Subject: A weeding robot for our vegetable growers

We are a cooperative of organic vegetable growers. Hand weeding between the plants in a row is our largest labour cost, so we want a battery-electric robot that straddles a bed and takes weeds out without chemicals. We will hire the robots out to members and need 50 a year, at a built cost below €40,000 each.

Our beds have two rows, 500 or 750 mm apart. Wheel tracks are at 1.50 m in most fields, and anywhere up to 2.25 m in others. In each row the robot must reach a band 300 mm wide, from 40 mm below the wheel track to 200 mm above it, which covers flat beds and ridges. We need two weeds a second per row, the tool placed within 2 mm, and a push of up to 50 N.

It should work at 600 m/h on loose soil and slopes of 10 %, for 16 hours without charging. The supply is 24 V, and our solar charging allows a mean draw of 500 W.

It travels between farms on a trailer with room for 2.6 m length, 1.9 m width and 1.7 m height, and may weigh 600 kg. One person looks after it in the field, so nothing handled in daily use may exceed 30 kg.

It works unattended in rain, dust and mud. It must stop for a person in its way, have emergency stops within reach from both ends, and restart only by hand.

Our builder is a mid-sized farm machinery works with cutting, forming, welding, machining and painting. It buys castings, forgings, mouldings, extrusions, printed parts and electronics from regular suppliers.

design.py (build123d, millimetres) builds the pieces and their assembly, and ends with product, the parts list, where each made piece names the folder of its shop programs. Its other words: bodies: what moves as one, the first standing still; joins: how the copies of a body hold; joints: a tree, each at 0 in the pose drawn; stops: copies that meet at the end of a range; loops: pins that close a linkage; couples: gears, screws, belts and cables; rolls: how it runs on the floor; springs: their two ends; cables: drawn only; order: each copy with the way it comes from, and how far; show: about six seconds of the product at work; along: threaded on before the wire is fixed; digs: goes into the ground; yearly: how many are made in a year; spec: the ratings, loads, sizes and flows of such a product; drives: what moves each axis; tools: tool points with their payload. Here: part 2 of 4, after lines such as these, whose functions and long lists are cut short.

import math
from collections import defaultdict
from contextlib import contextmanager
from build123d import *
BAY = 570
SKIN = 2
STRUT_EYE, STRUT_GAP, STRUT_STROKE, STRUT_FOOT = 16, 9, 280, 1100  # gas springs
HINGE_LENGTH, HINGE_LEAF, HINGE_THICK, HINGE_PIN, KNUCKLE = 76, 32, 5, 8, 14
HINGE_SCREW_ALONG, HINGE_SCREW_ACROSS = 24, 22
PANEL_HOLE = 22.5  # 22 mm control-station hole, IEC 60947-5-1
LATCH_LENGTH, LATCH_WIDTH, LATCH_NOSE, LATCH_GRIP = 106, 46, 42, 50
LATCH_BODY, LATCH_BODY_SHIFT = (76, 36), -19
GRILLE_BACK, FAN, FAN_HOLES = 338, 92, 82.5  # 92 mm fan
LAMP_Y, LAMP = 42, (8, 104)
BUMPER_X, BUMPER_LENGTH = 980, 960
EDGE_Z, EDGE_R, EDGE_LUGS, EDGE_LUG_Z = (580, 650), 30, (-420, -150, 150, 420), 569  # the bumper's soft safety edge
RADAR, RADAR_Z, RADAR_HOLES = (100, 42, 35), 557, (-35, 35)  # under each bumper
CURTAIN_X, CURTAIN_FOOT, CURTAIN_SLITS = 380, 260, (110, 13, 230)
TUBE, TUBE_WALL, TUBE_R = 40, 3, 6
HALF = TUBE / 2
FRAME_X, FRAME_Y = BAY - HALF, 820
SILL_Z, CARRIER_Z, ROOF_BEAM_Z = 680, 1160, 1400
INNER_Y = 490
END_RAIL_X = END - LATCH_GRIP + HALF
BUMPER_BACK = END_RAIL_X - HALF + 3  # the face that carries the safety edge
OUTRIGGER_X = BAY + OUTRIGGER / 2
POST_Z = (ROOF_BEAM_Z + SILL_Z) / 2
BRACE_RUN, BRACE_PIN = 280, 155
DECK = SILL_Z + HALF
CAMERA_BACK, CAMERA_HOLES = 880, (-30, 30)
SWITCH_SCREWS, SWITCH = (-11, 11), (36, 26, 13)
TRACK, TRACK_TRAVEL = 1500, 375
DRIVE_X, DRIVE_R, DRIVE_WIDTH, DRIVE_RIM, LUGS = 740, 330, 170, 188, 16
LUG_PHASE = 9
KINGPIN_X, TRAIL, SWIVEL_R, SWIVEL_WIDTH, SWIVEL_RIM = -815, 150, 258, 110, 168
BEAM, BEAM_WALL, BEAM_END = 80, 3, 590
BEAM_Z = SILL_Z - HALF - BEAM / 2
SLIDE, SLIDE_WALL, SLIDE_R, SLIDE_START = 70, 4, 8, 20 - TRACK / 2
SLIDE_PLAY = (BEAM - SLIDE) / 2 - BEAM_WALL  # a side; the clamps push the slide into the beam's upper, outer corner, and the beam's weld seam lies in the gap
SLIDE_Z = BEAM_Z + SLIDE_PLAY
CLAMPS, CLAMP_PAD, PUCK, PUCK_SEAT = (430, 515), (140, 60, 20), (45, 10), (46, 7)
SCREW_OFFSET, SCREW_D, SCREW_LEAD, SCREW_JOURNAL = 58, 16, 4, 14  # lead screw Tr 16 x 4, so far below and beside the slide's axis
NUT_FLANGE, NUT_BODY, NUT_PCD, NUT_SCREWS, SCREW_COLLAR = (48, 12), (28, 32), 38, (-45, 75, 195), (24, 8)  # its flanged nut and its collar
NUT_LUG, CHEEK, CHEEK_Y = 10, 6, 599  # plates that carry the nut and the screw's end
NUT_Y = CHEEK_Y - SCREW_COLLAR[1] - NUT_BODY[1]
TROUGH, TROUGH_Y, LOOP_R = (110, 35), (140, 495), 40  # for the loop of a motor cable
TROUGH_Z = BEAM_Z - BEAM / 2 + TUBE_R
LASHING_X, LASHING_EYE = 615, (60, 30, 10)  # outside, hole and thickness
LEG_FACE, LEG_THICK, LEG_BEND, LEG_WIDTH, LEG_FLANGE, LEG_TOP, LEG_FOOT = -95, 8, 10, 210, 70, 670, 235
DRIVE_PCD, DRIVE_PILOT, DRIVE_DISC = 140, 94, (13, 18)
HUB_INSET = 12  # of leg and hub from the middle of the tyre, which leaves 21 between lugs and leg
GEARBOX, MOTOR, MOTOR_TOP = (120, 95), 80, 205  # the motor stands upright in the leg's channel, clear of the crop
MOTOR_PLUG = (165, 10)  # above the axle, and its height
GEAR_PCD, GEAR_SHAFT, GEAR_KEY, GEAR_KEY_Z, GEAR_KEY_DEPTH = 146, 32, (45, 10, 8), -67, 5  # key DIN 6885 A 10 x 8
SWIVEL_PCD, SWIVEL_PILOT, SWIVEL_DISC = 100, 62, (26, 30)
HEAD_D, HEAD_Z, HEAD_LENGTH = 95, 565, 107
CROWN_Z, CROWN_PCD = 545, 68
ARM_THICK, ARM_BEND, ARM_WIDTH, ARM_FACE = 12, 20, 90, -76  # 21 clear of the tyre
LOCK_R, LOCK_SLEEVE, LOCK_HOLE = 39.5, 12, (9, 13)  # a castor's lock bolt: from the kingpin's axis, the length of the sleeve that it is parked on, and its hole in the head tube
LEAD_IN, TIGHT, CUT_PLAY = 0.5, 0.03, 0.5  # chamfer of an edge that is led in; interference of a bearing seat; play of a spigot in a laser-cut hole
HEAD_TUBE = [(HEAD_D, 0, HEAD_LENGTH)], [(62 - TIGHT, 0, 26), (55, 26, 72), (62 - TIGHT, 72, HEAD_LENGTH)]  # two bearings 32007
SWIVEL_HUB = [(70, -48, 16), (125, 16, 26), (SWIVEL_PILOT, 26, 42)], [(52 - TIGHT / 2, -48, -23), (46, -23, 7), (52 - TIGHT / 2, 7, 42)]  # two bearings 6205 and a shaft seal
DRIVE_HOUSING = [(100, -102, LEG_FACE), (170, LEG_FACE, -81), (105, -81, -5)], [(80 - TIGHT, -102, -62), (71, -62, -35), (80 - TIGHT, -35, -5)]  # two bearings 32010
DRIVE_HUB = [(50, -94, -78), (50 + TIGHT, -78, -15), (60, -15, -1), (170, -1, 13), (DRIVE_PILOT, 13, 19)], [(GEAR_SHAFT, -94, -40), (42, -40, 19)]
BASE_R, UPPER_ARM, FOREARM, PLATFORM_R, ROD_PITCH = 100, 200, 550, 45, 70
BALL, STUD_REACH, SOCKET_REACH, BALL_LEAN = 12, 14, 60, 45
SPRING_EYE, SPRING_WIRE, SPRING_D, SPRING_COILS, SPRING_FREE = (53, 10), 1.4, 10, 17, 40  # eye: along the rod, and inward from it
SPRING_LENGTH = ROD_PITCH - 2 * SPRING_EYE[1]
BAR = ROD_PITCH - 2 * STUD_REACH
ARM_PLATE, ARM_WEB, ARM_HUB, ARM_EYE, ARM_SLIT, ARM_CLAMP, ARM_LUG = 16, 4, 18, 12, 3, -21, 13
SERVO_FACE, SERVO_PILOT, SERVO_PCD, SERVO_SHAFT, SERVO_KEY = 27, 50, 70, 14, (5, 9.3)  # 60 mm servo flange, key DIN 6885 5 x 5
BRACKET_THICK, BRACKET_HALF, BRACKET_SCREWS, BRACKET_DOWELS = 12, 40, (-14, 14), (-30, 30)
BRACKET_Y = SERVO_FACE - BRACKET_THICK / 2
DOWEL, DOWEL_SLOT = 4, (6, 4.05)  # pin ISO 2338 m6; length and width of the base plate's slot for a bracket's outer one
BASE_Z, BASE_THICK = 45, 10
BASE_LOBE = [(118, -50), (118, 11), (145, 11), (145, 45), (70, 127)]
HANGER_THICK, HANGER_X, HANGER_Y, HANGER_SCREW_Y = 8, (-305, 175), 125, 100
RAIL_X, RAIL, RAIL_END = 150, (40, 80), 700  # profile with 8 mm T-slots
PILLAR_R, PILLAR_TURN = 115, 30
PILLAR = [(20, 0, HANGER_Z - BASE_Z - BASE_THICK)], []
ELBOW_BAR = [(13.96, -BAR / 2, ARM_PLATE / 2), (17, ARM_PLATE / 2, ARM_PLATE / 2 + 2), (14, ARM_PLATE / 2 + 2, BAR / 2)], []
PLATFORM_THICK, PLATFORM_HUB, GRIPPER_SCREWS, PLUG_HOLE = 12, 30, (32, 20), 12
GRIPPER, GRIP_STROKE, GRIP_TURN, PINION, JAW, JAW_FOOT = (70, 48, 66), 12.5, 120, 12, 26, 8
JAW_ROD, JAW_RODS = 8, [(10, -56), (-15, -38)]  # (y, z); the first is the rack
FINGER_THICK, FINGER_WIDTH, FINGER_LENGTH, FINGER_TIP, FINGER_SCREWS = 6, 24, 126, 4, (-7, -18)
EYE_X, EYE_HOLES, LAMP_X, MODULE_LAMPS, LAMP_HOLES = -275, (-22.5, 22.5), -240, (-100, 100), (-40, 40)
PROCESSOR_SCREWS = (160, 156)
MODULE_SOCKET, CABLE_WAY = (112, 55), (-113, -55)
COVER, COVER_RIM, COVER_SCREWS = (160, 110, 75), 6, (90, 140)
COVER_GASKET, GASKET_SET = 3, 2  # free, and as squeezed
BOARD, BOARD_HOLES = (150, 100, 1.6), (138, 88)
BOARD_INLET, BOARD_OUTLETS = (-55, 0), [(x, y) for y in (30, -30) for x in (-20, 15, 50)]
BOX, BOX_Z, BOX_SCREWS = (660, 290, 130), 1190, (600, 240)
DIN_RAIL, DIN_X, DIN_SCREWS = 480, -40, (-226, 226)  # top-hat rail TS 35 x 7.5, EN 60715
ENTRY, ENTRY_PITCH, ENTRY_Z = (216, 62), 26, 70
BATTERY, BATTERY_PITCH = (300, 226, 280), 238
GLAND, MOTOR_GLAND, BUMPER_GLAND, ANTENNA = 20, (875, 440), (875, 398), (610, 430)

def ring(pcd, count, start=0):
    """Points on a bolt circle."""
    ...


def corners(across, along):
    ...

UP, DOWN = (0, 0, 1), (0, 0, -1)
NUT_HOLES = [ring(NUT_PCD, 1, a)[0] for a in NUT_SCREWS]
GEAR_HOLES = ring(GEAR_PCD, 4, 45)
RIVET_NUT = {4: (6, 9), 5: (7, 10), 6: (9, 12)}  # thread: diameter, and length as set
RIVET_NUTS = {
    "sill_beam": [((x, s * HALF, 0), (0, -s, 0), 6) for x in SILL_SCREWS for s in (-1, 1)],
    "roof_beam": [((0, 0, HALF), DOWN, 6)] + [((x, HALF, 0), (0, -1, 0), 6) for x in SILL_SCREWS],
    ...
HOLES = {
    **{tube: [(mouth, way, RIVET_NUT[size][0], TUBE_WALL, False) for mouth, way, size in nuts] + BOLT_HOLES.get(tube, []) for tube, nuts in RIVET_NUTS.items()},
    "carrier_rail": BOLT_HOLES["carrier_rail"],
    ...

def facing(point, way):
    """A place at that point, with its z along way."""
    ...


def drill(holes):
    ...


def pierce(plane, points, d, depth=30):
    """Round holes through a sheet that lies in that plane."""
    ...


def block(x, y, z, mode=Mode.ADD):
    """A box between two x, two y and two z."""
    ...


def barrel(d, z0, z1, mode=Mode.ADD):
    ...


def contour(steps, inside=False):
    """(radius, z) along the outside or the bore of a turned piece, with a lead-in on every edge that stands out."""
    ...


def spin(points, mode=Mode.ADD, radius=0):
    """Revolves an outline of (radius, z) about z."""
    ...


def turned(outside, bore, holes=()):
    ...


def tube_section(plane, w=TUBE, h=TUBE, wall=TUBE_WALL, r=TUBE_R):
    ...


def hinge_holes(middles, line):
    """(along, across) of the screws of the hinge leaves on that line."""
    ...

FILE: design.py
def make_fuse_board():
    with BuildPart() as board:
        with BuildSketch():
            RectangleRounded(*BOARD[:2], 3)
            with Locations(*corners(*BOARD_HOLES)):
                Circle(1.6, mode=Mode.SUBTRACT)
        extrude(amount=BOARD[2])
    return board.part


# ---- Weeding module


def t_slot():
    """(across, depth) of an 8 mm T-slot, from one lip round to the other."""
    half = [(4, 0), (4, 4.5), (10, 4.5), (10, 7), (4.5, 12.5)]
    return half + [(-x, y) for x, y in half[::-1]]


def make_module_rail():
    w, h = RAIL
    with BuildPart() as rail:
        with BuildSketch(Plane.YZ):
            RectangleRounded(w, h, 3)
            with Locations(Pos(0, -h / 2), Pos(0, h / 2) * Rot(Z=180), *[Pos(s * w / 2, z) * Rot(Z=s * 90) for s in (-1, 1) for z in (-h / 4, h / 4)]):
                Polygon(*t_slot(), align=None, mode=Mode.SUBTRACT)
            with Locations((0, -h / 4), (0, h / 4)):
                Circle(3.4, mode=Mode.SUBTRACT)
            RectangleRounded(w - 8, 14, 3, mode=Mode.SUBTRACT)
        extrude(amount=RAIL_END, both=True)
    return rail.part


def make_hanger_plate():
    """Camera and lamps look down from its nose; a left and a right module each take three of the six pillar holes."""
    with BuildPart() as plate:
        with BuildSketch():
            with Locations((sum(HANGER_X) / 2, 0)):
                RectangleRounded(HANGER_X[1] - HANGER_X[0], 2 * HANGER_Y, 8)
        extrude(amount=HANGER_THICK)
        pierce(Plane.XY, corners(2 * RAIL_X, 2 * HANGER_SCREW_Y) + ring(2 * PILLAR_R, 6), 9)
        pierce(Plane.XY, [MODULE_SOCKET], PANEL_HOLE)
        pierce(Plane.XY, [CABLE_WAY], 28)
        drill(HOLES["hanger_plate"])
    return plate.part


def dowel_slots():
    """Each lies along the line through its bracket's two dowels."""
    with BuildSketch() as slots:
        with PolarLocations(0, 3):
            with Locations((BASE_R + BRACKET_DOWELS[1], BRACKET_Y)):
                SlotOverall(*DOWEL_SLOT)
    return slots.sketch


def make_base_plate():
    """Three lobes, each notched for the upper arm at the top of its swing. A reamed hole places each bracket, and a slot sets its direction."""
    with BuildPart() as plate:
        with BuildSketch() as outline:
            Polygon(*[Vector(p).rotate(Axis.Z, a) for a in (0, 120, 240) for p in BASE_LOBE], align=None)
            fillet(outline.vertices(), 6)
            Circle(45, mode=Mode.SUBTRACT)
            with Locations(*ring(2 * PILLAR_R, 3, PILLAR_TURN)):
                Circle(4.5, mode=Mode.SUBTRACT)
        extrude(amount=BASE_THICK)
        drill(HOLES["base_plate"])
        extrude(dowel_slots(), BASE_THICK, mode=Mode.SUBTRACT)
        mouths = plate.faces().sort_by(Axis.Z)[0].inner_wires().filter_by(lambda w: w.length < math.pi * DOWEL_SLOT[0])
        chamfer(mouths.edges(), LEAD_IN)
    return plate.part


def make_pillar():
    return turned(*PILLAR, HOLES["pillar"])


def make_servo_bracket():
    with BuildPart() as bracket:
        with BuildSketch() as outline:
            with Locations((0, BASE_Z)):
                Rectangle(2 * BRACKET_HALF, BASE_Z + 35, align=(Align.CENTER, Align.MAX))
            fillet(outline.vertices().group_by(Axis.Y)[0], 10)
            Circle(SERVO_PILOT / 2, mode=Mode.SUBTRACT)
            with Locations(*ring(SERVO_PCD, 4, 45)):
                Circle(5.5 / 2, mode=Mode.SUBTRACT)
        extrude(amount=BRACKET_THICK)
        chamfer(bracket.edges().filter_by(GeomType.CIRCLE).filter_by(lambda e: e.radius > 20), LEAD_IN)
        drill(HOLES["servo_bracket"])
    return bracket.part


def arm_outline():
    with BuildSketch() as outline:
        Circle(ARM_HUB)
        with Locations((UPPER_ARM, 0)):
            Circle(ARM_EYE)
        Polygon((0, -ARM_HUB), (UPPER_ARM, -ARM_EYE), (UPPER_ARM, ARM_EYE), (0, ARM_HUB), align=None)
        with Locations((ARM_CLAMP / 2 - 4, 0)):
            RectangleRounded(8 - ARM_CLAMP, 2 * ARM_LUG, 3)
        fillet(outline.vertices().filter_by(lambda v: -ARM_HUB < v.X < -5), 6)
    return outline.sketch


def arm_pocket():
    with BuildSketch() as pocket:
        Polygon((22, -ARM_HUB + 4), (UPPER_ARM - 16, -ARM_EYE + 3), (UPPER_ARM - 16, ARM_EYE - 3), (22, ARM_HUB - 4), align=None)
        fillet(pocket.vertices(), 6)
    return pocket.sketch


def make_upper_arm():
    """An I-beam with a keyed clamp hub."""
    with BuildPart() as arm:
        extrude(arm_outline(), ARM_PLATE)
        for z in (0, (ARM_PLATE + ARM_WEB) / 2):
            extrude(Pos(0, 0, z) * arm_pocket(), (ARM_PLATE - ARM_WEB) / 2, mode=Mode.SUBTRACT)
        with Locations((0, 0, ARM_PLATE), (UPPER_ARM, 0, ARM_PLATE)):
            Hole(SERVO_SHAFT / 2)
        chamfer(arm.edges().filter_by(GeomType.CIRCLE).filter_by(lambda e: abs(e.radius - SERVO_SHAFT / 2) < 0.01), LEAD_IN)
        block((0, SERVO_KEY[1]), (-SERVO_KEY[0] / 2, SERVO_KEY[0] / 2), (0, ARM_PLATE), Mode.SUBTRACT)
        block((2 * ARM_CLAMP, 0), (-ARM_SLIT / 2, ARM_SLIT / 2), (0, ARM_PLATE), Mode.SUBTRACT)
        drill(HOLES["upper_arm"])
    return arm.part


def make_elbow_bar():
    return turned(*ELBOW_BAR, HOLES["elbow_bar"])


def platform_outline():
    with BuildSketch() as outline:
        Circle(PLATFORM_HUB)
        with PolarLocations((PLATFORM_R + 7) / 2, 3):
            RectangleRounded(PLATFORM_R + 7, BAR, 1)
        fillet(outline.vertices().filter_by(lambda v: abs(math.hypot(v.X, v.Y) - PLATFORM_HUB) < 0.01), 5)
    return outline.sketch


def make_platform():
    with BuildPart() as platform:
        extrude(platform_outline(), PLATFORM_THICK / 2, both=True)
        pierce(Plane.XY, corners(*GRIPPER_SCREWS), 4.5)
        pierce(Plane.XY, [(0, 0)], PLUG_HOLE)
        drill(HOLES["platform"])
    return platform.part


def make_finger():
    """Tapered; shut, the two fingers are the punch."""
    with BuildPart() as finger:
        with BuildSketch() as outline:
            Polygon((0, 0), (0, -FINGER_LENGTH), (FINGER_TIP, -FINGER_LENGTH), (FINGER_WIDTH, -JAW - 10), (FINGER_WIDTH, 0), align=None)
            fillet(outline.vertices(), 1)
            for x, y, d in ((11.5, -40, 10), (10, -56, 8), (8.5, -70, 6)):
                with Locations((x, y)):
                    Circle(d / 2, mode=Mode.SUBTRACT)
        extrude(amount=FINGER_THICK / 2, both=True)
        drill(HOLES["finger"])
    return finger.part


def cover_rim():
    with BuildSketch() as rim:
        RectangleRounded(COVER[0] + 2 * COVER_RIM, COVER[1] + 2 * COVER_RIM, 8 + COVER_RIM)
        RectangleRounded(COVER[0] - 5, COVER[1] - 5, 5.5, mode=Mode.SUBTRACT)
    return rim.sketch


def make_board_cover():
    """Seals a module's fuse board. Each lead runs straight from its plug through a grommet, and the cover slides down the leads; its four feet set the gasket's squeeze."""
    length, width, depth = COVER
    with BuildPart() as cover:
        with BuildSketch(Plane.XY.offset(GASKET_SET)):
            RectangleRounded(length, width, 8)
        extrude(amount=depth - GASKET_SET)
        fillet(cover.edges().group_by(Axis.Z)[-1], 5)
        with BuildSketch(Plane.XY.offset(GASKET_SET)):
            with GridLocations(COVER_SCREWS[0], 0, 2, 1):
                SlotOverall(COVER_SCREWS[1] + 16, 16, rotation=90)
        extrude(amount=4)
        extrude(Pos(0, 0, GASKET_SET) * cover_rim(), 4)
        with Locations(*corners(*COVER_SCREWS)):
            barrel(14, 0, GASKET_SET)
        with BuildSketch():
            RectangleRounded(length - 5, width - 5, 5.5)
        extrude(amount=depth - 3, mode=Mode.SUBTRACT)
        pierce(Plane.XY, corners(*COVER_SCREWS), 5.5)
        pierce(Plane.XY.offset(depth), BOARD_OUTLETS, 16)
        pierce(Plane.XY.offset(depth), [BOARD_INLET], 20)
    return cover.part


def make_cover_gasket():
    """Drawn free."""
    with BuildPart() as gasket:
        extrude(cover_rim(), COVER_GASKET)
    return gasket.part


# ---- Standard parts

HEX = {3: 5.5, 4: 7, 5: 8, 6: 10, 8: 13, 10: 16, 12: 18, 20: 30, 22: 27}
CAP_HEAD = {3: 5.5, 4: 7, 5: 8.5, 6: 10, 8: 13, 10: 16}
BUTTON_HEAD = {4: (7.6, 2.2), 5: (9.5, 2.75), 6: (10.5, 3.3)}
HEX_HEAD = {6: 4, 8: 5.3, 10: 6.4, 12: 7.5}


def hexagon(across, z0, z1, mode=Mode.ADD):
    with BuildSketch(Plane.XY.offset(z0)) as flats:
        RegularPolygon(across / 2, 6, major_radius=False)
    extrude(flats.sketch, z1 - z0, mode=mode)


def make_cap_screw(d, length):
    with BuildPart() as screw:
        barrel(d, -length, 0)
        barrel(CAP_HEAD[d], 0, d)
        hexagon(0.8 * d, 0.45 * d, d, Mode.SUBTRACT)
    return screw.part


def make_button_screw(d, length):
    head, height = BUTTON_HEAD[d]
    with BuildPart() as screw:
        spin([(0, -length), (d / 2, -length), (d / 2, 0), (head / 2, 0), (head / 2, 0.15 * height), (0.42 * head, 0.55 * height), (0.22 * head, height), (0, height)])
        hexagon(0.6 * d, 0.3 * height, height, Mode.SUBTRACT)
    return screw.part


def make_hex_bolt(d, length):
    with BuildPart() as bolt:
        barrel(d, -length, 0)
        hexagon(HEX[d], 0, HEX_HEAD[d])
    return bolt.part


def make_tapping_screw(d, length):
    with BuildPart() as screw:
        spin([(0, -length), (0.4, -length), (d / 2, 0.8 * d - length), (d / 2, 0), (4, 0), (4, 2), (2.6, 3.5), (0, 3.5)])
    return screw.part


def make_nut(d, height):
    with BuildPart() as nut:
        hexagon(HEX[d], 0, height)
        barrel(d, 0, height, Mode.SUBTRACT)
    return nut.part


def make_wing_nut():
    with BuildPart() as nut:
        spin([(4, 0), (8, 0), (6.4, 10.4), (4, 10.4)])
        with BuildSketch(Plane.XZ):
            Polygon((6, 3.7), (20, 14), (20, 18.4), (13.6, 20.8), (5, 10.4), align=None)
            mirror(about=Plane.YZ)
        extrude(amount=1.6, both=True)
    return nut.part


def make_ring(bore, outside, width):
    with BuildPart() as piece:
        spin([(bore / 2, 0), (outside / 2, 0), (outside / 2, width), (bore / 2, width)], radius=min(0.5, width / 5, (outside - bore) / 5))
    return piece.part


def make_pin(d, z0, z1):
    with BuildPart() as pin:
        spin(contour([(d, z0, z1)]) + [(0, z1), (0, z0)])
    return pin.part


def make_clinch_nut(d, shank, body, height):
    with BuildPart() as nut:
        barrel(shank, -0.9, 0)
        barrel(body, 0, height)
        barrel(d, -1, height, Mode.SUBTRACT)
    return nut.part


def make_rivet_nut(d):
    body, length = RIVET_NUT[d]
    with BuildPart() as nut:
        barrel(body, -length, 0)
        barrel(d, -length, 0, Mode.SUBTRACT)
    return nut.part


def make_standoff():
    with BuildPart() as standoff:
        barrel(4.2, 0, 8)
        barrel(3, 0, 8, Mode.SUBTRACT)
    return standoff.part


def make_board_spacer():
    with BuildPart() as spacer:
        hexagon(HEX[3], 0, 10)
        barrel(3, -6, 0)
        barrel(3, 2, 10, Mode.SUBTRACT)
    return spacer.part


def make_locknut(d, outside, height):
    """Slotted shaft nut, DIN 981."""
    with BuildPart() as nut:
        spin([(d / 2, 0), (outside / 2 - 3, 0), (outside / 2, 2), (outside / 2, height), (d / 2, height)])
        with PolarLocations(outside / 2, 4):
            Box(4, 5, 3 * height, mode=Mode.SUBTRACT)
    return nut.part


def make_taper_cone(bore, outside, width):
    """Inner ring and rollers of a tapered roller bearing; its large face is at the top."""
    middle = (bore + outside) / 4
    with BuildPart() as cone:
        spin([(bore / 2, 0), (middle - 1, 0), (middle + 3, width), (bore / 2, width)], radius=0.8)
    return cone.part


def make_taper_cup(bore, outside, width):
    middle = (bore + outside) / 4
    with BuildPart() as cup:
        spin([(middle - 0.95, 0), (outside / 2, 0), (outside / 2, 0.8 * width), (middle + 2.25, 0.8 * width)], radius=0.8)
    return cup.part


def make_shaft_seal(bore, outside, width):
    with BuildPart() as seal:
        r, rim = bore / 2, outside / 2
        spin([(r, 0), (rim - 0.5, 0), (rim, 0.5), (rim, width - 0.5), (rim - 0.5, width), (rim - 2.5, width), (rim - 2.5, 2.5), (r + 2.5, 2.5), (r + 2.5, width - 1), (r, width - 1)])
    return seal.part


def make_end_cap(d, height):
    with BuildPart() as cap:
        spin([(d / 2 - 2.5, 0), (d / 2 - 0.5, 0), (d / 2, 0.5), (d / 2, height - 1), (d / 2 - 1, height), (0, height), (0, height - 2), (d / 2 - 2.5, height - 2)])
    return cap.part


def make_hub_cap():
    with BuildPart() as cap:
        spin([(24.5, -6), (26.03, -6), (26.03, 0), (28, 0), (28, 2), (25, 2), (24, 11), (17, 16), (0, 17), (0, 15.5), (16.5, 14.5), (22.5, 10), (23.5, 1)])
    return cap.part


def make_key():
    with BuildPart() as key:
        with BuildSketch():
            SlotOverall(*GEAR_KEY[:2])
        extrude(amount=GEAR_KEY[2])
    return key.part


def make_t_nut(screws=(0,)):
    """z = 0 is the face of the profile."""
    with BuildPart() as nut:
        with BuildSketch(Plane.YZ):
            Polygon((3.8, 1), (3.8, 4.5), (8, 4.5), (8, 7), (4.6, 10.5), (-4.6, 10.5), (-8, 7), (-8, 4.5), (-3.8, 4.5), (-3.8, 1), align=None)
        extrude(amount=screws[-1] + 11, both=True)
        pierce(Plane.XY, [(x, 0) for x in screws], 8)
    return nut.part


def make_tube_plug():
    inner = TUBE - 2 * TUBE_WALL
    with BuildPart() as plug:
        with BuildSketch():
            RectangleRounded(TUBE, TUBE, TUBE_R)
        extrude(amount=3)
        extrude(tube_section(Plane.XY, inner, inner, 2, TUBE_R - TUBE_WALL), -14)
    return plug.part


# ---- Wheels and their drives


def tyre_section(radius, width, rim, shoulder):
    """The casing, from one bead over the tread to the other."""
    half, seat = width / 2, rim - 16
    with BuildSketch(Plane.XZ) as section:
        Polygon((seat, 14 - half), (rim, 14 - half), (rim + 30, -half), (radius, -half), (radius, half), (rim + 30, half), (rim, half - 14), (seat, half - 14), align=None)
        fillet(section.vertices().group_by(Axis.X)[-1], shoulder)
        fillet(section.vertices().filter_by(lambda v: abs(v.X - rim - 30) < 0.01), 40)
    return section.sketch


def tyre_room(radius, width, rim):
    with BuildSketch(Plane.XZ) as room:
        with Locations((rim - 30, 0)):
            RectangleRounded(radius - rim + 16, width - 48, 10, align=(Align.MIN, Align.CENTER))
    return room.sketch


def make_drive_tyre():
    """The chevrons point forward at the top; the tyre is turned over for the other side."""
    casing, half = DRIVE_R - 26, DRIVE_WIDTH / 2
    with BuildPart() as lug:
        with BuildSketch(Plane.YZ.offset(casing - 70)):
            Polygon((-15, 2), (15, 2), (55, 50), (59, half + 5), (20, half + 5), (20, 52), align=None)
        extrude(amount=110)
        with BuildSketch(Plane.XZ):
            Polygon((casing - 55, 0), (DRIVE_R + 5, 0), (DRIVE_R + 5, half - 22), (DRIVE_R - 12, half - 2), (casing - 12, half + 1), (casing - 42, half), (casing - 55, half - 10), align=None)
        extrude(amount=80, both=True, mode=Mode.INTERSECT)
        Cylinder(DRIVE_R, 2 * DRIVE_WIDTH, rotation=(0, 0, 180), mode=Mode.INTERSECT)
    with BuildPart() as tyre:
        revolve(tyre_section(casing, DRIVE_WIDTH - 6, DRIVE_RIM, 48), Axis.Z)
        for copy, start in ((lug.part, 0), (lug.part.mirror(Plane.XY), 180 / LUGS)):
            with PolarLocations(0, LUGS, start - LUG_PHASE):
                add(copy)
        revolve(tyre_room(casing - 8, DRIVE_WIDTH - 6, DRIVE_RIM), Axis.Z, mode=Mode.SUBTRACT)
    return tyre.part


def make_swivel_tyre():
    with BuildPart() as tyre:
        revolve(tyre_section(SWIVEL_R, SWIVEL_WIDTH, SWIVEL_RIM, 18), Axis.Z)
        revolve(tyre_room(SWIVEL_R, SWIVEL_WIDTH, SWIVEL_RIM), Axis.Z, mode=Mode.SUBTRACT)
        for z in (-18, 18):
            spin([(SWIVEL_R - 5, z - 2), (SWIVEL_R + 1, z - 3), (SWIVEL_R + 1, z + 3), (SWIVEL_R - 5, z + 2)], Mode.SUBTRACT)
    return tyre.part


def steel_rim(rim, bead, disc, dish, pilot, pcd, bolt):
    """A drop-centre rim whose flanges stand bead from the middle, and its pressed disc."""
    seat, well = rim - 16, rim - 28
    half = [(well, bead - 22), (seat, bead - 14), (seat, bead), (rim - 3, bead), (rim, bead + 4), (rim, bead + 9), (rim - 4, bead + 9), (rim - 6, bead + 4), (seat - 4, bead + 4), (seat - 4, bead - 12), (well - 4, bead - 20)]
    with BuildPart() as wheel:
        spin(half + [(r, -z) for r, z in half[::-1]])
        spin([(pilot / 2 + 0.1, disc[0]), (well - 34, disc[0]), (well - 14, disc[0] - dish), (well - 2, disc[0] - dish), (well - 2, disc[1] - dish), (well - 12, disc[1] - dish), (well - 32, disc[1]), (pilot / 2 + 0.1, disc[1])])
        pierce(Plane.XY.offset(disc[0]), ring(pcd, 5, 90), bolt)
    return wheel.part


def make_drive_rim():
    return steel_rim(DRIVE_RIM, DRIVE_WIDTH / 2 - 17, [z - HUB_INSET for z in DRIVE_DISC], 18, DRIVE_PILOT, DRIVE_PCD, 13)


def make_swivel_rim():
    return steel_rim(SWIVEL_RIM, SWIVEL_WIDTH / 2 - 14, SWIVEL_DISC, 20, SWIVEL_PILOT, SWIVEL_PCD, 11)


def make_gearmotor():
    """Flange and planetary stages, the bevel stage, and above it the motor with brake, release lever and encoder; z = 0 is the flange's face, and y is up."""
    (d, depth), half = GEARBOX, MOTOR / 2
    with BuildPart() as case:
        for diameter, z0, z1 in ((79.93, 0, 5), (170, -12, 0), (d, -depth, -12)):
            barrel(diameter, z0, z1)
        with BuildSketch(Plane.XZ.offset(-MOTOR_TOP)) as motor:
            with Locations((0, half + 1 - depth)):
                Rectangle(MOTOR, MOTOR)
            chamfer(motor.vertices(), 8)
        extrude(amount=MOTOR_TOP - 35)
        barrel(56, -66, 5, Mode.SUBTRACT)
        pierce(Plane.XY, GEAR_HOLES, 11, 24)
        block((-15, 15), (MOTOR_PLUG[0] - 13, MOTOR_PLUG[0] + 13), (-depth - MOTOR_PLUG[1] - 4, 1 - depth))  # keyed angle plug
        block((half, half + 25), (126, 134), (half - depth - 4, half - depth + 4))
    return case.part


def make_gearmotor_output():
    flange = LEG_FACE - LEG_THICK
    with BuildPart() as shaft:
        spin(contour([(55.9, -65.9, 5), (GEAR_SHAFT - 0.01, 5, 62)]) + [(0, 62), (0, -65.9)])
        with BuildSketch(Plane.YZ.offset(GEAR_SHAFT / 2 - GEAR_KEY_DEPTH)):
            with Locations((0, GEAR_KEY_Z - flange)):
                SlotOverall(GEAR_KEY[0], GEAR_KEY[1] - TIGHT, rotation=90)
        extrude(amount=10, mode=Mode.SUBTRACT)
    return shaft.part


def make_lead_screw():
    """Hexagon, thread, collar, journal and M12 stud; z = 0 is the collar's thrust face. Hexagon and collar end the slide's travel on the nut."""
    start = NUT_Y - CHEEK_Y - NUT_FLANGE[1] - TRACK_TRAVEL
    with BuildPart() as screw:
        hexagon(HEX[12], start - 12, start)
        for d, z0, z1 in ((SCREW_D - 0.1, start, -SCREW_COLLAR[1]), (SCREW_COLLAR[0], -SCREW_COLLAR[1], 0), (SCREW_JOURNAL, 0, CHEEK + 0.3), (12, CHEEK + 0.3, CHEEK + 20)):
            barrel(d, z0, z1)
    return screw.part


def make_lead_nut():
    """z = 0 is the flange's seat."""
    with BuildPart() as nut:
        barrel(NUT_FLANGE[0], -NUT_FLANGE[1], 0)
        barrel(NUT_BODY[0], 0, NUT_BODY[1])
        barrel(SCREW_D, -NUT_FLANGE[1], NUT_BODY[1], Mode.SUBTRACT)
        pierce(Plane.XY, NUT_HOLES, 5.5)
    return nut.part


# ---- Fittings of the skin


def hinge_leaf(side, knuckles):
    """z = 0 is the pin; the sheet lies HINGE_PIN below it."""
    with BuildSketch(Plane.XY.offset(-HINGE_PIN)) as plate:
        with Locations((0, side * (HINGE_LEAF + 9) / 2)):
            RectangleRounded(HINGE_LENGTH, HINGE_LEAF - 7, 6)
    extrude(plate.sketch, HINGE_THICK)
    for x0, x1 in knuckles:
        block((x0, x1), (0, side * 14), (-HINGE_PIN + 1, -HINGE_PIN + HINGE_THICK + 2))
        with Locations(((x0 + x1) / 2, 0)):
            Cylinder(KNUCKLE / 2, x1 - x0, rotation=(0, 90, 0))
    pierce(Plane.XY, hinge_holes([0], side * HINGE_SCREW_ACROSS), 5.5)


def make_hinge_base():
    with BuildPart() as base:
        hinge_leaf(-1, [(-HINGE_LENGTH / 2, -16.1), (16.1, HINGE_LENGTH / 2)])
        Cylinder(3, HINGE_LENGTH + 6, rotation=(0, 90, 0))
    return base.part


def make_hinge_leaf():
    with BuildPart() as leaf:
        hinge_leaf(1, [(-16, 16)])
        Cylinder(3, HINGE_LENGTH, rotation=(0, 90, 0), mode=Mode.SUBTRACT)
    return leaf.part


def strut_eye(bar, length):
    """An eye about z, and a bar along x."""
    barrel(20, -STRUT_EYE / 2, STRUT_EYE / 2)
    with Locations((8 + length / 2, 0, 0)):
        Cylinder(bar / 2, length, rotation=(0, 90, 0))
    barrel(10, -STRUT_EYE, STRUT_EYE, Mode.SUBTRACT)


def make_gas_spring_tube():
    with BuildPart() as tube:
        strut_eye(12, 20)
        with Locations((240, 0, 0)):
            Cylinder(11, 440, rotation=(0, 90, 0))
        with Locations((250, 0, 0)):
            Cylinder(5.02, 440, rotation=(0, 90, 0), mode=Mode.SUBTRACT)
    return tube.part


def make_gas_spring_rod():
    with BuildPart() as rod:
        strut_eye(10, 450)
    return rod.part


def make_latch_housing():
    """z = 0 is the sheet's outer face; the spindle is at the origin, and the square end at +x.
    The lever, which lifts, turns, and pulls the cam up by 6 as it is laid flush, is drawn with the housing"""
    length, width = LATCH_BODY
    with BuildPart() as housing:
        with BuildSketch() as bezel:
            with Locations((LATCH_NOSE, 0)):
                Rectangle(LATCH_LENGTH, LATCH_WIDTH, align=(Align.MAX, Align.CENTER))
            fillet(bezel.vertices().group_by(Axis.X)[0], LATCH_WIDTH / 2 - 1)
            fillet(bezel.vertices().group_by(Axis.X)[-1], 3)
        extrude(amount=3)
        chamfer(housing.edges().group_by(Axis.Z)[-1], 1)
        block((LATCH_BODY_SHIFT - length / 2, LATCH_BODY_SHIFT + length / 2), (-width / 2, width / 2), (-24, 0))
        with BuildSketch(Plane.YZ.offset(LATCH_BODY_SHIFT)):  # snap barbs
            Polygon((width / 2 - 1, -SKIN), (width / 2 - 1, -10), (width / 2, -10), (width / 2 + 0.8, -SKIN), align=None)
            mirror(about=Plane.YZ)
        extrude(amount=12, both=True)
        with BuildSketch(Plane.XY.offset(3)):  # the flush lever and its push button
            with Locations((-20, 0)):
                SlotOverall(74, 30)
                SlotOverall(71, 27, mode=Mode.SUBTRACT)
            with Locations((29, 0)):
                Circle(8)
                Circle(6.5, mode=Mode.SUBTRACT)
        extrude(amount=-1.5, mode=Mode.SUBTRACT)
        barrel(12, -24, -6, Mode.SUBTRACT)
    return housing.part


def make_latch_spindle():
    with BuildPart() as spindle:
        barrel(11.9, -LATCH_GRIP, -6.1)
        block((-4, 4), (-4, 4), (-LATCH_GRIP - 2.8, -LATCH_GRIP))
        barrel(5, -LATCH_GRIP - 3, -LATCH_GRIP + 12, Mode.SUBTRACT)
    return spindle.part


def make_latch_cam():
    with BuildPart() as cam:
        with BuildSketch():
            with Locations((25, 0)):
                SlotOverall(70, 20)
            Rectangle(8.1, 8.1, mode=Mode.SUBTRACT)
        extrude(amount=-3)
    return cam.part


def make_stop_button_base():
    with BuildPart() as base:
        spin([(0, -48), (11, -48), (11, 0), (36, 0), (36, 4), (22, 15), (10, 15), (10, 6), (0, 6)])
    return base.part


def make_stop_button_head():
    with BuildPart() as head:
        spin([(0, 10), (9.95, 10), (9.95, 22), (21, 24), (21, 37), (16, 42), (0, 43)])
    return head.part


def make_fan():
    with BuildPart() as fan:
        with BuildSketch():
            RectangleRounded(FAN, FAN, 5)
            Circle(FAN / 2 - 2, mode=Mode.SUBTRACT)
            Circle(18)
            with PolarLocations(FAN / 4 + 6, 7):
                Rectangle(FAN / 2 - 14, 4)
            with Locations(*corners(FAN_HOLES, FAN_HOLES)):
                Circle(2.25, mode=Mode.SUBTRACT)
        extrude(amount=25)
    return fan.part


def make_fan_guard():
    with BuildPart() as guard:
        with BuildSketch():
            for r in range(FAN // 2, 0, -8):
                Circle(r)
                Circle(r - 1.6, mode=Mode.SUBTRACT)
            with PolarLocations(FAN / 3, 4, 45):
                Rectangle(FAN * 0.55, 1.6)
            with Locations(*corners(FAN_HOLES, FAN_HOLES)):
                Circle(4.5)
                Circle(2.25, mode=Mode.SUBTRACT)
        extrude(amount=1.5)
    return guard.part


def make_status_lamp():
    with BuildPart() as lamp:
        block((0, 8), (-LAMP[0] / 2, LAMP[0] / 2), (-LAMP[1] / 2, LAMP[1] / 2))
    return lamp.part


# ---- Electrical units


def make_battery():
    length, width, height = BATTERY
    with BuildPart() as pack:
        with BuildSketch():
            RectangleRounded(length, width, 12)
        extrude(amount=height)
        fillet(pack.edges().group_by(Axis.Z)[-1], 6)
        block((-20, 5), (-70, 70), (height, height + 38))  # handle
        block((-20, 5), (-56, 56), (height, height + 26), Mode.SUBTRACT)
        block((-125, -95), (-20, 20), (height, height + 14))  # keyed socket
        block((-121, -99), (-16, 16), (height + 2, height + 14), Mode.SUBTRACT)
    return pack.part


def make_battery_plug():
    with BuildPart() as plug:
        block((-11.03, 11.03), (-16.03, 16.03), (0, 12))
        block((-15, 15), (-20, 20), (12, 36))
    return plug.part


def make_din_rail():
    half = [(12.5, 1), (12.5, 7.5), (17.5, 7.5), (17.5, 6.5), (13.5, 6.5), (13.5, 0)]
    with BuildPart() as rail:
        with BuildSketch(Plane.YZ):
            Polygon(*half, *[(-y, z) for y, z in half[::-1]], align=None)
        extrude(amount=DIN_RAIL / 2, both=True)
        pierce(Plane.XY, [(x, 0) for x in DIN_SCREWS], 5.5)
    return rail.part


def make_rail_unit(width, height, depth, fins=0):
    """A housing that clips over the top-hat rail, with a plug-in terminal strip above and below."""
    with BuildPart() as unit:
        block((-width / 2, width / 2), (-height / 2, height / 2), (3, depth))
        block((-width, width), (-17.5, 17.5), (6.5, 7.5), Mode.SUBTRACT)
        block((-width, width), (-16.8, 16.8), (0, 7.5), Mode.SUBTRACT)
        for s in (-1, 1):
            block((3 - width / 2, width / 2 - 3), (s * height / 2, s * (height / 2 + 10)), (45, 65))
        if fins:
            with Locations((0, 0, depth)), GridLocations(width / fins, 0, fins - 1, 1):
                Box(width / fins / 2, height, 20, mode=Mode.SUBTRACT)
    return unit.part


def make_panel_unit(head, height):
    """Isolator, sounder, button or key switch, for a 22 mm hole."""
    with BuildPart() as unit:
        barrel(22, -30, 0)
        barrel(head, 0, 8)
        if height > 8:
            block((-7, 7), (-head / 2 + 4, head / 2 - 4), (8, height))
    return unit.part


def make_entry_plate():
    length, width = ENTRY
    with BuildPart() as plate:
        block((-length / 2 - 5, length / 2 + 5), (-width / 2 - 5, width / 2 + 5), (0, 5))
        block((-length / 2, length / 2), (-width / 2, width / 2), (-5, 0))
        block((-length / 2 + 10, length / 2 - 10), (-width / 2 - 0.7, width / 2 + 0.7), (-4, -SKIN))
        pierce(Plane.XY, [((k - 3.5) * ENTRY_PITCH, row * ENTRY_PITCH / 2) for k in range(8) for row in (-1, 1)], 14)
    return plate.part


def make_grommet(hole, bore, wall):
    """z = 0 is the middle of the wall."""
    r, half = hole / 2, wall / 2
    with BuildPart() as grommet:
        spin([(bore / 2, -half - 3), (r + 2, -half - 3), (r + 2, -half), (r, -half), (r, half), (r + 2, half), (r + 2, half + 3), (bore / 2, half + 3)])
    return grommet.part


def make_cable_gland():
    with BuildPart() as gland:
        spin([(0, -14), (GLAND / 2, -14), (GLAND / 2, 0), (11, 0), (11, 22), (8, 27), (0, 27)])
        for z0, z1 in ((0, 5), (9, 20)):
            hexagon(24, z0, z1)
        barrel(12, -14, 27, Mode.SUBTRACT)
    return gland.part


def make_stereo_camera():
    with BuildPart() as camera:
        with BuildSketch():
            SlotOverall(146, 42)
        extrude(amount=42)
        pierce(Plane.XY.offset(42), [(-45, 0), (0, 0), (45, 0)], 18, 4)
        pierce(Plane.XY, [(x, 0) for x in CAMERA_HOLES], 5, 24)
    return camera.part


def make_antenna():
    with BuildPart() as puck:
        spin([(0, -16), (GLAND / 2, -16), (GLAND / 2, 0), (24, 0), (24, 8), (18, 14), (0, 14)])
    return puck.part


def make_safety_edge():
    """A foam cushion with contact plates in it, on a rail with four lugs; x = 0 is its back."""
    (foot, top), depth = EDGE_Z, BUMPER_X - BUMPER_BACK
    with BuildPart() as edge:
        with BuildSketch(Plane.XZ) as section:
            Polygon((0, foot), (depth, foot), (depth, top), (0, top), align=None)
            fillet(section.vertices().group_by(Axis.X)[-1], EDGE_R)
        extrude(amount=BUMPER_LENGTH / 2, both=True)
        for y in EDGE_LUGS:
            block((0, 3), (y - 15, y + 15), (EDGE_LUG_Z - 10, foot))
        pierce(Plane.YZ, [(y, EDGE_LUG_Z) for y in EDGE_LUGS], 5.5)
    return edge.part


def make_radar():
    length, width, depth = RADAR
    with BuildPart() as radar:
        with BuildSketch():
            RectangleRounded(length, width, 6)
        extrude(amount=depth)
        chamfer(radar.edges().group_by(Axis.Z)[-1], 3)
        pierce(Plane.XY, [(x, 0) for x in RADAR_HOLES], 5, 24)
    return radar.part


def make_door_switch():
    """z = 0 is its foot; it looks along y."""
    length, width, height = SWITCH
    with BuildPart() as switch:
        with BuildSketch():
            with Locations((0, HALF - 2 - width / 2)):
                RectangleRounded(length, width, 2)
        extrude(amount=height)
        pierce(Plane.XY, [(x, 0) for x in SWITCH_SCREWS], 4.5)
    return switch.part


def make_door_magnet():
    with BuildPart() as magnet:
        with BuildSketch():
            RectangleRounded(SWITCH[0], SWITCH[2], 2)
        extrude(amount=5)
    return magnet.part


# ---- Units of a module


def make_servo():
    """Planetary reducer, motor, brake and encoder with driver; z = 0 is the flange's face."""
    with BuildPart() as servo:
        with BuildSketch():
            RectangleRounded(60, 60, 4)
        extrude(amount=-14)
        barrel(58, -56, -14)
        with BuildSketch(Plane.XY.offset(-56)) as motor:
            Rectangle(60, 60)
            chamfer(motor.vertices(), 6)
        extrude(amount=-104)
        barrel(SERVO_PILOT - 0.03, 0, 3)
        barrel(20, -20, 3, Mode.SUBTRACT)
        pierce(Plane.XY, ring(SERVO_PCD, 4, 45), 5, 24)
        block((-11, 11), (30, 42), (-155, -133))  # keyed plug
    return servo.part


def make_servo_shaft():
    reach = SERVO_FACE + ARM_PLATE / 2
    with BuildPart() as shaft:
        spin(contour([(19.9, -19.9, 4), (17, 4, reach - ARM_PLATE), (SERVO_SHAFT - 0.01, reach - ARM_PLATE, reach)]) + [(0, reach), (0, -19.9)])
        block((0, SERVO_KEY[1] - 0.3), (-SERVO_KEY[0] / 2, SERVO_KEY[0] / 2), (reach - ARM_PLATE + 1, reach - 1))
    return shaft.part


def make_ball_stud():
    """The ball's centre is the origin."""
    with BuildPart() as stud:
        Sphere(BALL / 2)
        barrel(5.5, -STUD_REACH + 4, 0)
        hexagon(HEX[6], -STUD_REACH, -STUD_REACH + 4)
        barrel(6, -STUD_REACH - 10, -STUD_REACH)
    return stud.part

def make_ball_socket():
    """A dry-running cup that a spring holds on its ball, with the spring's eye and a spigot along x for the rod."""
    x, inward = SPRING_EYE
    with BuildPart() as socket:
        Sphere(9)
        split(bisect_by=Plane.XY.offset(-1.5))
        for d, x0, x1 in ((7, 6.5, 26), (9, 26, SOCKET_REACH - 3), (12, SOCKET_REACH - 3, SOCKET_REACH), (9.85, SOCKET_REACH, SOCKET_REACH + 22)):
            with Locations(((x0 + x1) / 2, 0, 0)):
                Cylinder(d / 2, x1 - x0, rotation=(0, 90, 0))
        block((x - 3, x + 3), (-1.5, 1.5), (-inward - 3, 0))
        pierce(Plane.XZ, [(x, -inward)], 2.5)
        Sphere(BALL / 2 + 0.03, mode=Mode.SUBTRACT)
    return socket.part


def make_rod_spring():
    """Hooked across a pair of rods, it draws both cups on their balls with about 30 N."""
    with BuildPart() as spring:
        barrel(SPRING_D, 0, SPRING_LENGTH)
        barrel(SPRING_D - 2 * SPRING_WIRE, 0, SPRING_LENGTH, Mode.SUBTRACT)
    return spring.part


def make_forearm_rod():
    with BuildPart() as rod:
        with BuildSketch(Plane.YZ.offset(SOCKET_REACH)):
            Circle(6)
            Circle(5, mode=Mode.SUBTRACT)
        extrude(amount=FOREARM - 2 * SOCKET_REACH)
    return rod.part


def make_gripper():
    """A closed case; z = 0 is its mounting face. Each jaw runs on two round rods, which pass through wipers in the case's end."""
    length, width, height = GRIPPER
    with BuildPart() as case:
        with BuildSketch():
            RectangleRounded(length, width, 4)
        extrude(amount=-height)
        for s in (-1, 1):
            pierce(Plane.YZ.offset(s * 2), [(s * y, z) for y, z in JAW_RODS], JAW_ROD + 0.06, length - 2)
        pierce(Plane.XY, corners(*GRIPPER_SCREWS), 4, 22)
        barrel(PINION + 0.1, JAW_RODS[0][1] - 4, JAW_RODS[0][1] + 4, Mode.SUBTRACT)
        barrel(6.04, JAW_RODS[0][1], JAW_RODS[0][1] + 24, Mode.SUBTRACT)
        barrel(10, 0, PLATFORM_THICK + 8)  # M8 plug
    return case.part


def make_gripper_pinion():
    """Lies between the racks of the two jaws."""
    rack = JAW_RODS[0][1]
    with BuildPart() as pinion:
        barrel(PINION - 0.1, rack - 3.95, rack + 3.95)
        barrel(6, rack, rack + 23.95)
    return pinion.part


def make_gripper_jaw():
    """Two rods, their yoke, and a foot under the case with the finger's seat."""
    length, width, height = GRIPPER
    yoke, root = length / 2 + GRIP_STROKE + 0.5, -height - JAW_FOOT
    with BuildPart() as jaw:
        block((yoke, yoke + 7), (3 - width / 2, width / 2 - 3), (root, JAW_RODS[1][1] + 7))
        with Locations(*[(yoke, y, z) for y, z in JAW_RODS]):
            Cylinder(JAW_ROD / 2, length - 2, rotation=(0, -90, 0), align=(Align.CENTER, Align.CENTER, Align.MIN))
        block((GRIP_STROKE + 2, yoke), (-10, 10), (root, -height - 1))
        block((GRIP_STROKE + 2, GRIP_STROKE + 22), (FINGER_THICK / 2, 10), (root - JAW + 2, root))
        pierce(Plane.XZ, [(GRIP_STROKE + FINGER_WIDTH / 2, root + z) for z in FINGER_SCREWS], 4)
    return jaw.part


def make_processor():
    with BuildPart() as case:
        with BuildSketch():
            RectangleRounded(PROCESSOR_SCREWS[0] + 16, PROCESSOR_SCREWS[1] + 16, 6)
        extrude(amount=4)
        block((-85, 85), (-68, 68), (4, 62))
        with Locations((0, 0, 62)), GridLocations(0, 10, 1, 13):
            Box(200, 6, 36, mode=Mode.SUBTRACT)
        pierce(Plane.XY, corners(*PROCESSOR_SCREWS), 5.5)
        with Locations(*[(90, y, 26) for y in (-55, -20, 20, 55)]):  # M12 plugs
            Cylinder(8, 10, rotation=(0, 90, 0))
    return case.part


def make_depth_camera():
    with BuildPart() as camera:
        with BuildSketch():
            SlotOverall(124, 34)
        extrude(amount=30)
        pierce(Plane.XY.offset(30), [(-46, 0), (-14, 0), (14, 0), (46, 0)], 13, 3)
        pierce(Plane.XY, [(x, 0) for x in EYE_HOLES], 5, 24)
        with Locations((0, 24, 15)):  # M12 plug
            Cylinder(7, 14, rotation=(90, 0, 0))
    return camera.part


def make_lamp_bar():
    with BuildPart() as lamp:
        with BuildSketch():
            RectangleRounded(108, 34, 5)
        extrude(amount=22)
        block((-46, 46), (-10, 10), (21, 22), Mode.SUBTRACT)
        pierce(Plane.XY, [(x, 0) for x in LAMP_HOLES], 5, 24)
        with Locations((58, 0, 15)):  # M8 plug
            Cylinder(5, 8, rotation=(0, 90, 0))
    return lamp.part


def make_module_socket():
    with BuildPart() as socket:
        barrel(22, -30, 0)
        barrel(30, 0, 16)
        barrel(22, 2, 16, Mode.SUBTRACT)
    return socket.part


def make_module_plug():
    """An angle plug; its lead leaves along x."""
    with BuildPart() as plug:
        barrel(22.05, 2, 16)
        barrel(30, 16, 50)
        with Locations((17, 0, 36)):
            Cylinder(10, 34, rotation=(0, 90, 0))
    return plug.part


# ---- Where each copy goes, in the order of assembly

AT, BODIES = defaultdict(list), defaultdict(list, frame=[])
STEPS, JOINS, JOINTS, LOOPS, COUPLES, STOPS, SPRINGS, DRIVES, TOOLS, WHEELS = [[]], [], [], [], [], [], [], [], [], []
ENDS = {"rear": Location(), "front": Rot(Z=180)}
SIDES = {"right": 1, "left": -1}
OUT, BACK, ACROSS = (1, 0, 0), (-1, 0, 0), (0, 1, 0)


def point(place, p=(0, 0, 0)):
    return [round(v, 3) for v in (place * Pos(*p)).position]


def heading(place, way=UP):
    return [round(v, 6) + 0 for v in (place * Pos(*way)).position - place.position]


def face(origin, normal, along):
    return Location(Plane(origin=tuple(origin), x_dir=tuple(along), z_dir=tuple(normal)))


def spots(place, points, z=0, flip=False):
    return [place * Pos(x, y, z) * Rot(X=180 * flip) for x, y in points]


def put(piece, place, body="frame"):
    AT[piece].append(place)
    BODIES[body].append(f"{piece}-{len(AT[piece])}")
    return BODIES[body][-1]


def moves(way, travel, then=()):
    """The way in: one straight move, and any further ones."""
    return {"path": [[v * travel for v in way], *then]} if then else {"from": way, "travel": travel}


def step(names, *way_in):
    STEPS[-1].append({"put": names, **(moves(*way_in) if STEPS[-1] else {})})


def fit(piece, *places, body="frame", way=UP, travel=60, then=(), **joins):
    """Puts copies in, each coming from its own way; a keyword names a join and the copy or copies that it goes to."""
    names, ways = [put(piece, place, body) for place in places], defaultdict(list)
    for name, place in zip(names, places):
        ways[tuple(heading(place, way))].append(name)
        for kind, others in joins.items():
            JOINS.extend([name, other, kind] for other in ([others] if isinstance(others, str) else others))
    for direction, together in ways.items():
        step(together, direction, travel, then)
    return names if len(names) > 1 else names[0]


def fit_unit(place, *parts, way=UP, travel=60):
    """Puts in the parts of one bought unit together: (piece, body) or (piece, body, its place in the unit)."""
    names = [put(piece, place * own[0] if own else place, body) for piece, body, *own in parts]
    step(names, heading(place, way), travel)
    return names


@contextmanager
def aside(name, *way_in, **more):
    """What is fitted inside is built on the bench first."""
    STEPS.append([])
    yield
    steps = STEPS.pop()
    STEPS[-1] += [{"group": name, "steps": steps}, {"put": ["@" + name], **moves(*way_in), **more}]


def joint(name, kind, on, moves, place, axis=UP, **more):
    JOINTS.append({"name": name, "type": kind, "on": on, "moves": moves, "at": point(place), "axis": heading(place, axis), **more})


def weld_frame():
    """MIG fillet welds, in a jig."""
    across, upright, posts, sills, roof_beams = Rot(Z=90), Rot(Y=-90), defaultdict(list), [], []
    sills.append(fit("Sill beam", Pos(FRAME_X, 0, SILL_Z) * across))
    rails = fit("Skirt rail", *[Rot(Z=a) * Pos(0, FRAME_Y, SILL_Z) for a in (0, 180)], weld=sills[0])
    sills.append(fit("Sill beam", ENDS["front"] * Pos(FRAME_X, 0, SILL_Z) * across, weld=rails))
    fit("Curtain rail", *[end * Pos(CURTAIN_X + HALF, 0, SILL_Z) * across for end in ENDS.values()], weld=rails)
    for (name, end), sill, axle_x in zip(ENDS.items(), sills, (DRIVE_X, KINGPIN_X)):
        corner = fit("Corner post", *[end * Pos(FRAME_X, s * FRAME_Y, POST_Z) * upright for s in (1, -1)], way=OUT, weld=sill)
        inner = fit("Inner post", *[end * Pos(FRAME_X, s * INNER_Y, POST_Z) * upright for s in (1, -1)], way=OUT, weld=sill)
        roof_beams.append(fit("Roof beam", end * Pos(FRAME_X, 0, ROOF_BEAM_Z) * across, weld=corner + inner))
        outriggers = fit("Outrigger", *[end * Pos(OUTRIGGER_X, s * INNER_Y, SILL_Z) for s in (1, -1)], way=OUT, weld=sill)
        fit("End rail", end * Pos(END_RAIL_X, 0, SILL_Z) * across, weld=outriggers)
        for s, post, outrigger in zip((1, -1), inner, outriggers):
            fit("Knee brace", end * Pos(BAY + BRACE_RUN / 2, s * INNER_Y, DECK + BRACE_RUN / 2) * Rot(Y=45), weld=[post, outrigger])
            posts[s if name == "rear" else -s].append(post)
            fit("Lashing eye", end * Pos(LASHING_X, s * INNER_Y, SILL_Z - HALF) * Rot(X=90), way=(0, -1, 0), weld=outrigger)
        middle = end * Pos(abs(axle_x) - SLIDE_PLAY, 0, BEAM_Z) * across  # a jack goes under it, and lifts both wheels of that end
        beam = fit("Axle beam", middle, way=DOWN, weld=outriggers)
        fit("Clamp pad", *[middle * Rot(X=a) * Pos(s * sum(CLAMPS) / 2, 0, -(BEAM + CLAMP_PAD[2]) / 2) for a in (0, 90) for s in (1, -1)], way=DOWN, travel=25, weld=beam)
        fit("Nut lug", *[screw_axis(axle_x, s, NUT_Y) for s in (1, -1)], way=(1, -1, 0), weld=beam)
        if name == "rear":
            fit("Cable trough", *[Pos(DRIVE_X - SLIDE_PLAY + BEAM / 2, s * sum(TROUGH_Y) / 2, TROUGH_Z) for s in (1, -1)], way=OUT, weld=beam)
        fit("Camera arm", end * Pos(OUTRIGGER_X, 0, ROOF_BEAM_Z), way=OUT, weld=roof_beams[-1])
    for s in (1, -1):
        fit("Carrier rail", Pos(0, s * INNER_Y, CARRIER_Z), way=(0, s, 0), weld=posts[s])
    fit("Ridge rail", Pos(0, 0, ROOF_BEAM_Z), weld=roof_beams)
    for k, end in enumerate(ENDS.values(), 1):
        for tube, x, y, z in (("Sill beam", FRAME_X, FRAME_Y, SILL_Z), ("Roof beam", FRAME_X, FRAME_Y, ROOF_BEAM_Z), ("End rail", END_RAIL_X, INNER_Y, SILL_Z)):
            fit("Tube plug", *[end * face((x, s * (y + HALF), z), (0, s, 0), OUT) for s in (1, -1)], press=f"{tube}-{k}")


def set_rivet_nuts():
    """After coating."""
    for tube, nuts in RIVET_NUTS.items():
        piece = tube.replace("_", " ").capitalize()
        for k, place in enumerate(AT[piece], 1):
            for d in sorted({size for *_, size in nuts}):
                fit(f"Rivet nut M{d}", *[place * facing(mouth, -Vector(way)) for mouth, way, size in nuts if size == d], crimp=f"{piece}-{k}")


def axle(x, s, z):
    """The middle of the tyre on side s: z points outward and y up."""
    return face((x, s * TRACK / 2, z), (0, s, 0), (-s, 0, 0))


def taper_pair(size, place, inner_z, outer_z, housing, still, turning):
    """Two tapered roller bearings back to back; gives their cones."""
    cones = []
    for seat in (place * Pos(0, 0, inner_z) * Rot(X=180), place * Pos(0, 0, outer_z)):
        cup, cone = fit_unit(seat, (f"Bearing cup {size}", still), (f"Bearing cone {size}", turning))
        JOINS.append([cup, housing, "press"])
        cones.append(cone)
    return cones


def inward(x, s):
    """Which way the robot's middle lies along the x of that axle."""
    return s * math.copysign(1, x)


def screw_axis(x, s, y):
    """A point of a slide's lead screw, so far from the robot's middle: z points outward, and the slide lies toward -x and +y."""
    return axle(x, s, SLIDE_Z) * Rot(Z=45 * inward(x, s) - 45) * Pos(SCREW_OFFSET, -SCREW_OFFSET, y - TRACK / 2)


def clamp_seats(x, s):
    """Where the pucks bear beside and under a slide, in the middle of the beam's walls; z points away from the slide."""
    beside, under = Vector(inward(x, s), 0, 0), Vector(0, -1, 0)
    return [axle(x, s, SLIDE_Z) * facing(way * SLIDE / 2 + other * SLIDE_PLAY + (0, 0, y - TRACK / 2), way) for way, other in ((beside, under), (under, beside)) for y in CLAMPS]


def drop_pucks(x, s):
    """They go in through the beam's mouth, and grease keeps them in their seats; gives how far each lies sunk while the leg slides in."""
    return {fit("Clamp puck", seat, way=DOWN, travel=14, then=[(0, s * 250, 0)]): heading(seat, (0, 0, 3)) for seat in clamp_seats(x, s)}


def lock_slide(x, s, tube, leg, pucks):
    """The lead screw, which sets the track with the wheel jacked up and the clamps eased, and the four clamp bolts with their jam nuts."""
    screw, seat, thrust = f"{leg} screw", screw_axis(x, s, NUT_Y), screw_axis(x, s, CHEEK_Y)
    nut, spindle = fit_unit(seat, ("Lead nut", "frame"), ("Lead screw", screw, Pos(0, 0, CHEEK_Y - NUT_Y)), way=DOWN, travel=110)
    for place in spots(seat, NUT_HOLES, -NUT_FLANGE[1], True):
        fit("Cap screw M5x20", place, travel=180)
    fit("Washer M12", thrust * Pos(0, 0, CHEEK + 0.3), body=screw)
    fit("Locking nut M12", thrust * Pos(0, 0, CHEEK + 2.8), body=screw)
    for place in clamp_seats(x, s):
        with aside(f"clamp bolt {len(AT['Jam nut']) + 1}", heading(place), 30):
            fit("Bolt M12x30", place * Pos(0, 0, PUCK[1] + 30))
            fit("Jam nut", place * Pos(0, 0, BEAM_WALL + 2 * SLIDE_PLAY + CLAMP_PAD[2]), way=DOWN)
    joint(f"{leg} track", "slide", "frame", leg, axle(x, s, SLIDE_Z) * Pos(0, 0, CLAMPS[1] - TRACK / 2), range=[0, TRACK_TRAVEL], holds_by=[[*pucks][-1], tube])
    joint(screw, "hinge", leg, screw, thrust * Pos(0, 0, CHEEK / 2))
    COUPLES.append({"follows": screw, "drive": f"{leg} track", "ratio": 360 / SCREW_LEAD, "between": [spindle, nut], "unit": True})
    STOPS.extend({"joint": f"{leg} track", "at": at, "between": [spindle, nut]} for at in (0, TRACK_TRAVEL))


def drive_leg(side, s):
    leg, wheel, tyre_at, slide = f"{side} drive leg", f"{side} drive wheel", axle(DRIVE_X, s, DRIVE_R), axle(DRIVE_X, s, SLIDE_Z)
    hub_at, pucks = tyre_at * Pos(0, 0, -HUB_INSET), drop_pucks(DRIVE_X, s)
    with aside(leg, (0, s, 0), 700, aside=pucks):
        tube = fit("Drive slide", slide, body=leg)
        channel = fit("Drive leg", hub_at, body=leg, weld=tube)
        fit("Leg cheek", slide * Pos(0, 0, CHEEK_Y - TRACK / 2), body=leg, way=DOWN, travel=650, weld=[tube, channel])
        with aside(f"{side} drive hub", (0, s, 0), 100):
            housing = fit("Drive housing", hub_at, body=leg)
            cones = taper_pair(32010, hub_at, *DRIVE_HOUSING[1][1][1:], housing, leg, wheel)
            fit("Hub seal", hub_at * Pos(0, 0, -13), body=leg, press=housing)
            hub = fit("Drive hub", hub_at, body=wheel, travel=180, press=cones)
            fit("Locknut KM10", hub_at * Pos(0, 0, -82) * Rot(X=180), body=wheel, travel=100)
            fit("Axle cap", hub_at * Pos(0, 0, DRIVE_HUB[0][-1][2] - 7), body=wheel, press=hub)
        with aside(f"{side} gear motor", (0, -s, 0), 80):
            motor = fit_unit(hub_at * Pos(0, 0, LEG_FACE - LEG_THICK), ("Gearmotor", leg), ("Gearmotor output", wheel))
            fit("Key", hub_at * face((GEAR_SHAFT / 2 - GEAR_KEY_DEPTH, 0, GEAR_KEY_Z), OUT, UP), body=wheel, press=motor[1])
        fit("Cap screw M10x35", *spots(hub_at, GEAR_HOLES, LEG_FACE - LEG_THICK - 12, True), body=leg, travel=260)
    lock_slide(DRIVE_X, s, tube, leg, pucks)
    _, tyre = fit_unit(tyre_at, ("Drive rim", wheel), ("Drive tyre", wheel, Rot(X=90 - 90 * s)), travel=200)
    fit("Bolt M12x20", *spots(hub_at, ring(DRIVE_PCD, 5, 90), DRIVE_DISC[1]), body=wheel)
    joint(wheel, "hinge", leg, wheel, tyre_at, (0, 0, s))
    DRIVES.append({"joint": wheel, "by": motor, "rated": 220, "peak": 350, "speed": 32, "brake": True})
    WHEELS.append([wheel, tyre])


def swivel_leg(side, s):
    leg, fork, wheel = f"{side} swivel leg", f"{side} swivel", f"{side} swivel wheel"
    slide, head, hub_at = axle(KINGPIN_X, s, SLIDE_Z), Pos(KINGPIN_X, s * TRACK / 2, HEAD_Z), axle(KINGPIN_X + TRAIL, s, SWIVEL_R)
    crown = head * Pos(0, 0, CROWN_Z - HEAD_Z)
    pucks = drop_pucks(KINGPIN_X, s)
    with aside(leg, (0, s, 0), 750, aside=pucks):
        tube = fit("Swivel slide", slide, body=leg)
        housing = fit("Head tube", head, body=leg, way=(0, s, 0), weld=tube)
        fit("Slide lug", screw_axis(KINGPIN_X, s, CHEEK_Y), body=leg, way=(1, -1, 0), weld=tube)
        cones = taper_pair(32007, head, *HEAD_TUBE[1][1][1:], housing, leg, fork)
        fit("Kingpin seal", head * Pos(0, 0, 7) * Rot(X=180), body=leg, press=housing)
        fit("Kingpin", head, body=fork, way=DOWN, travel=120, press=cones)
        fit("Locknut KM7", head * Pos(0, 0, 90), body=fork)
        fit("Head cap", head * Pos(0, 0, HEAD_LENGTH - 7), body=leg, press=housing)
        fit(f"Swivel arm {side}", crown, body=fork, way=DOWN)
        fit("Bolt M10x25", *spots(crown, ring(CROWN_PCD, 4, 45), -ARM_THICK, True), body=fork)
        lock = crown * Pos(0, -s * LOCK_R, -ARM_THICK) * Rot(X=180)
        fit("Lock sleeve", lock, body=fork)
        fit("Bolt M8x40", lock * Pos(0, 0, LOCK_SLEEVE), body=fork)  # drawn parked; without the sleeve it enters the head tube
        fit("Stub axle", hub_at, body=fork)
        fit("Nut M20", hub_at * Pos(0, 0, ARM_FACE - ARM_THICK) * Rot(X=180), body=fork)
        with aside(f"{side} swivel hub", (0, s, 0), 100):
            hub = fit("Swivel hub", hub_at, body=wheel)
            for z, way in ((-38, DOWN), (7, UP)):
                outer, inner = fit_unit(hub_at * Pos(0, 0, z), ("Wheel bearing outer ring", wheel), ("Wheel bearing inner ring", fork), way=way)
                JOINS.append([outer, hub, "press"])
                if way == DOWN:
                    fit("Hub spacer", hub_at, body=fork, travel=80)
            fit("Wheel seal", hub_at * Pos(0, 0, -40) * Rot(X=180), body=wheel, press=hub)
        fit("Locknut KM5", hub_at * Pos(0, 0, 22), body=fork)
        fit("Hub cap", hub_at * Pos(0, 0, SWIVEL_HUB[0][-1][2]), body=wheel, press=hub)
    lock_slide(KINGPIN_X, s, tube, leg, pucks)
    _, tyre = fit_unit(hub_at, ("Swivel rim", wheel), ("Swivel tyre", wheel), travel=150)
    fit("Bolt M10x16", *spots(hub_at, ring(SWIVEL_PCD, 5, 90), SWIVEL_DISC[1]), body=wheel)
    joint(fork, "hinge", leg, fork, head * Pos(0, 0, HEAD_LENGTH / 2))
    joint(wheel, "hinge", fork, wheel, hub_at, (0, 0, s))
    WHEELS.append([wheel, tyre])


# What clips on the rail in each control box: piece, width, depth, cooling fins
RAIL_UNITS = {
    "rear": [("Motor controller", 80, 70, 10), ("Contactor", 45, 95, 0), ("Main fuse block", 50, 75, 0), ("Contactor", 45, 95, 0), ("Branch fuse block", 37, 75, 0), ("Motor controller", 80, 70, 10),
             ("Safety controller", 45, 105, 0), ("Logic fuse holder", 18, 75, 0)],
    "front": [("Converter", 55, 105, 0), ("Vehicle computer", 190, 90, 20), ("Inertial sensor", 45, 70, 0), ("Router", 70, 100, 0)],
}
PLATE = face((FRAME_X - HALF, 0, 0), OUT, ACROSS)
BOX_AT = PLATE * Pos(0, BOX_Z)


def rail_places(name):
    """The middle of each unit along the rail, 3 apart."""
    edges = [DIN_X + DIN_SCREWS[0] + 14]
    for _, width, *_ in RAIL_UNITS[name]:
        edges.append(edges[-1] + width + 3)
    return [(a + b) / 2 for a, b in zip(edges, edges[1:])]


def bolt_through(place, points, top, bottom, body="frame"):
    """M5 screws from above, with locking nuts below."""
    fit("Button screw M5x16" if top - bottom > 5 else "Button screw M5x12", *spots(place, points, top), body=body)
    fit("Nut M5", *spots(place, points, bottom, True), body=body, travel=20)
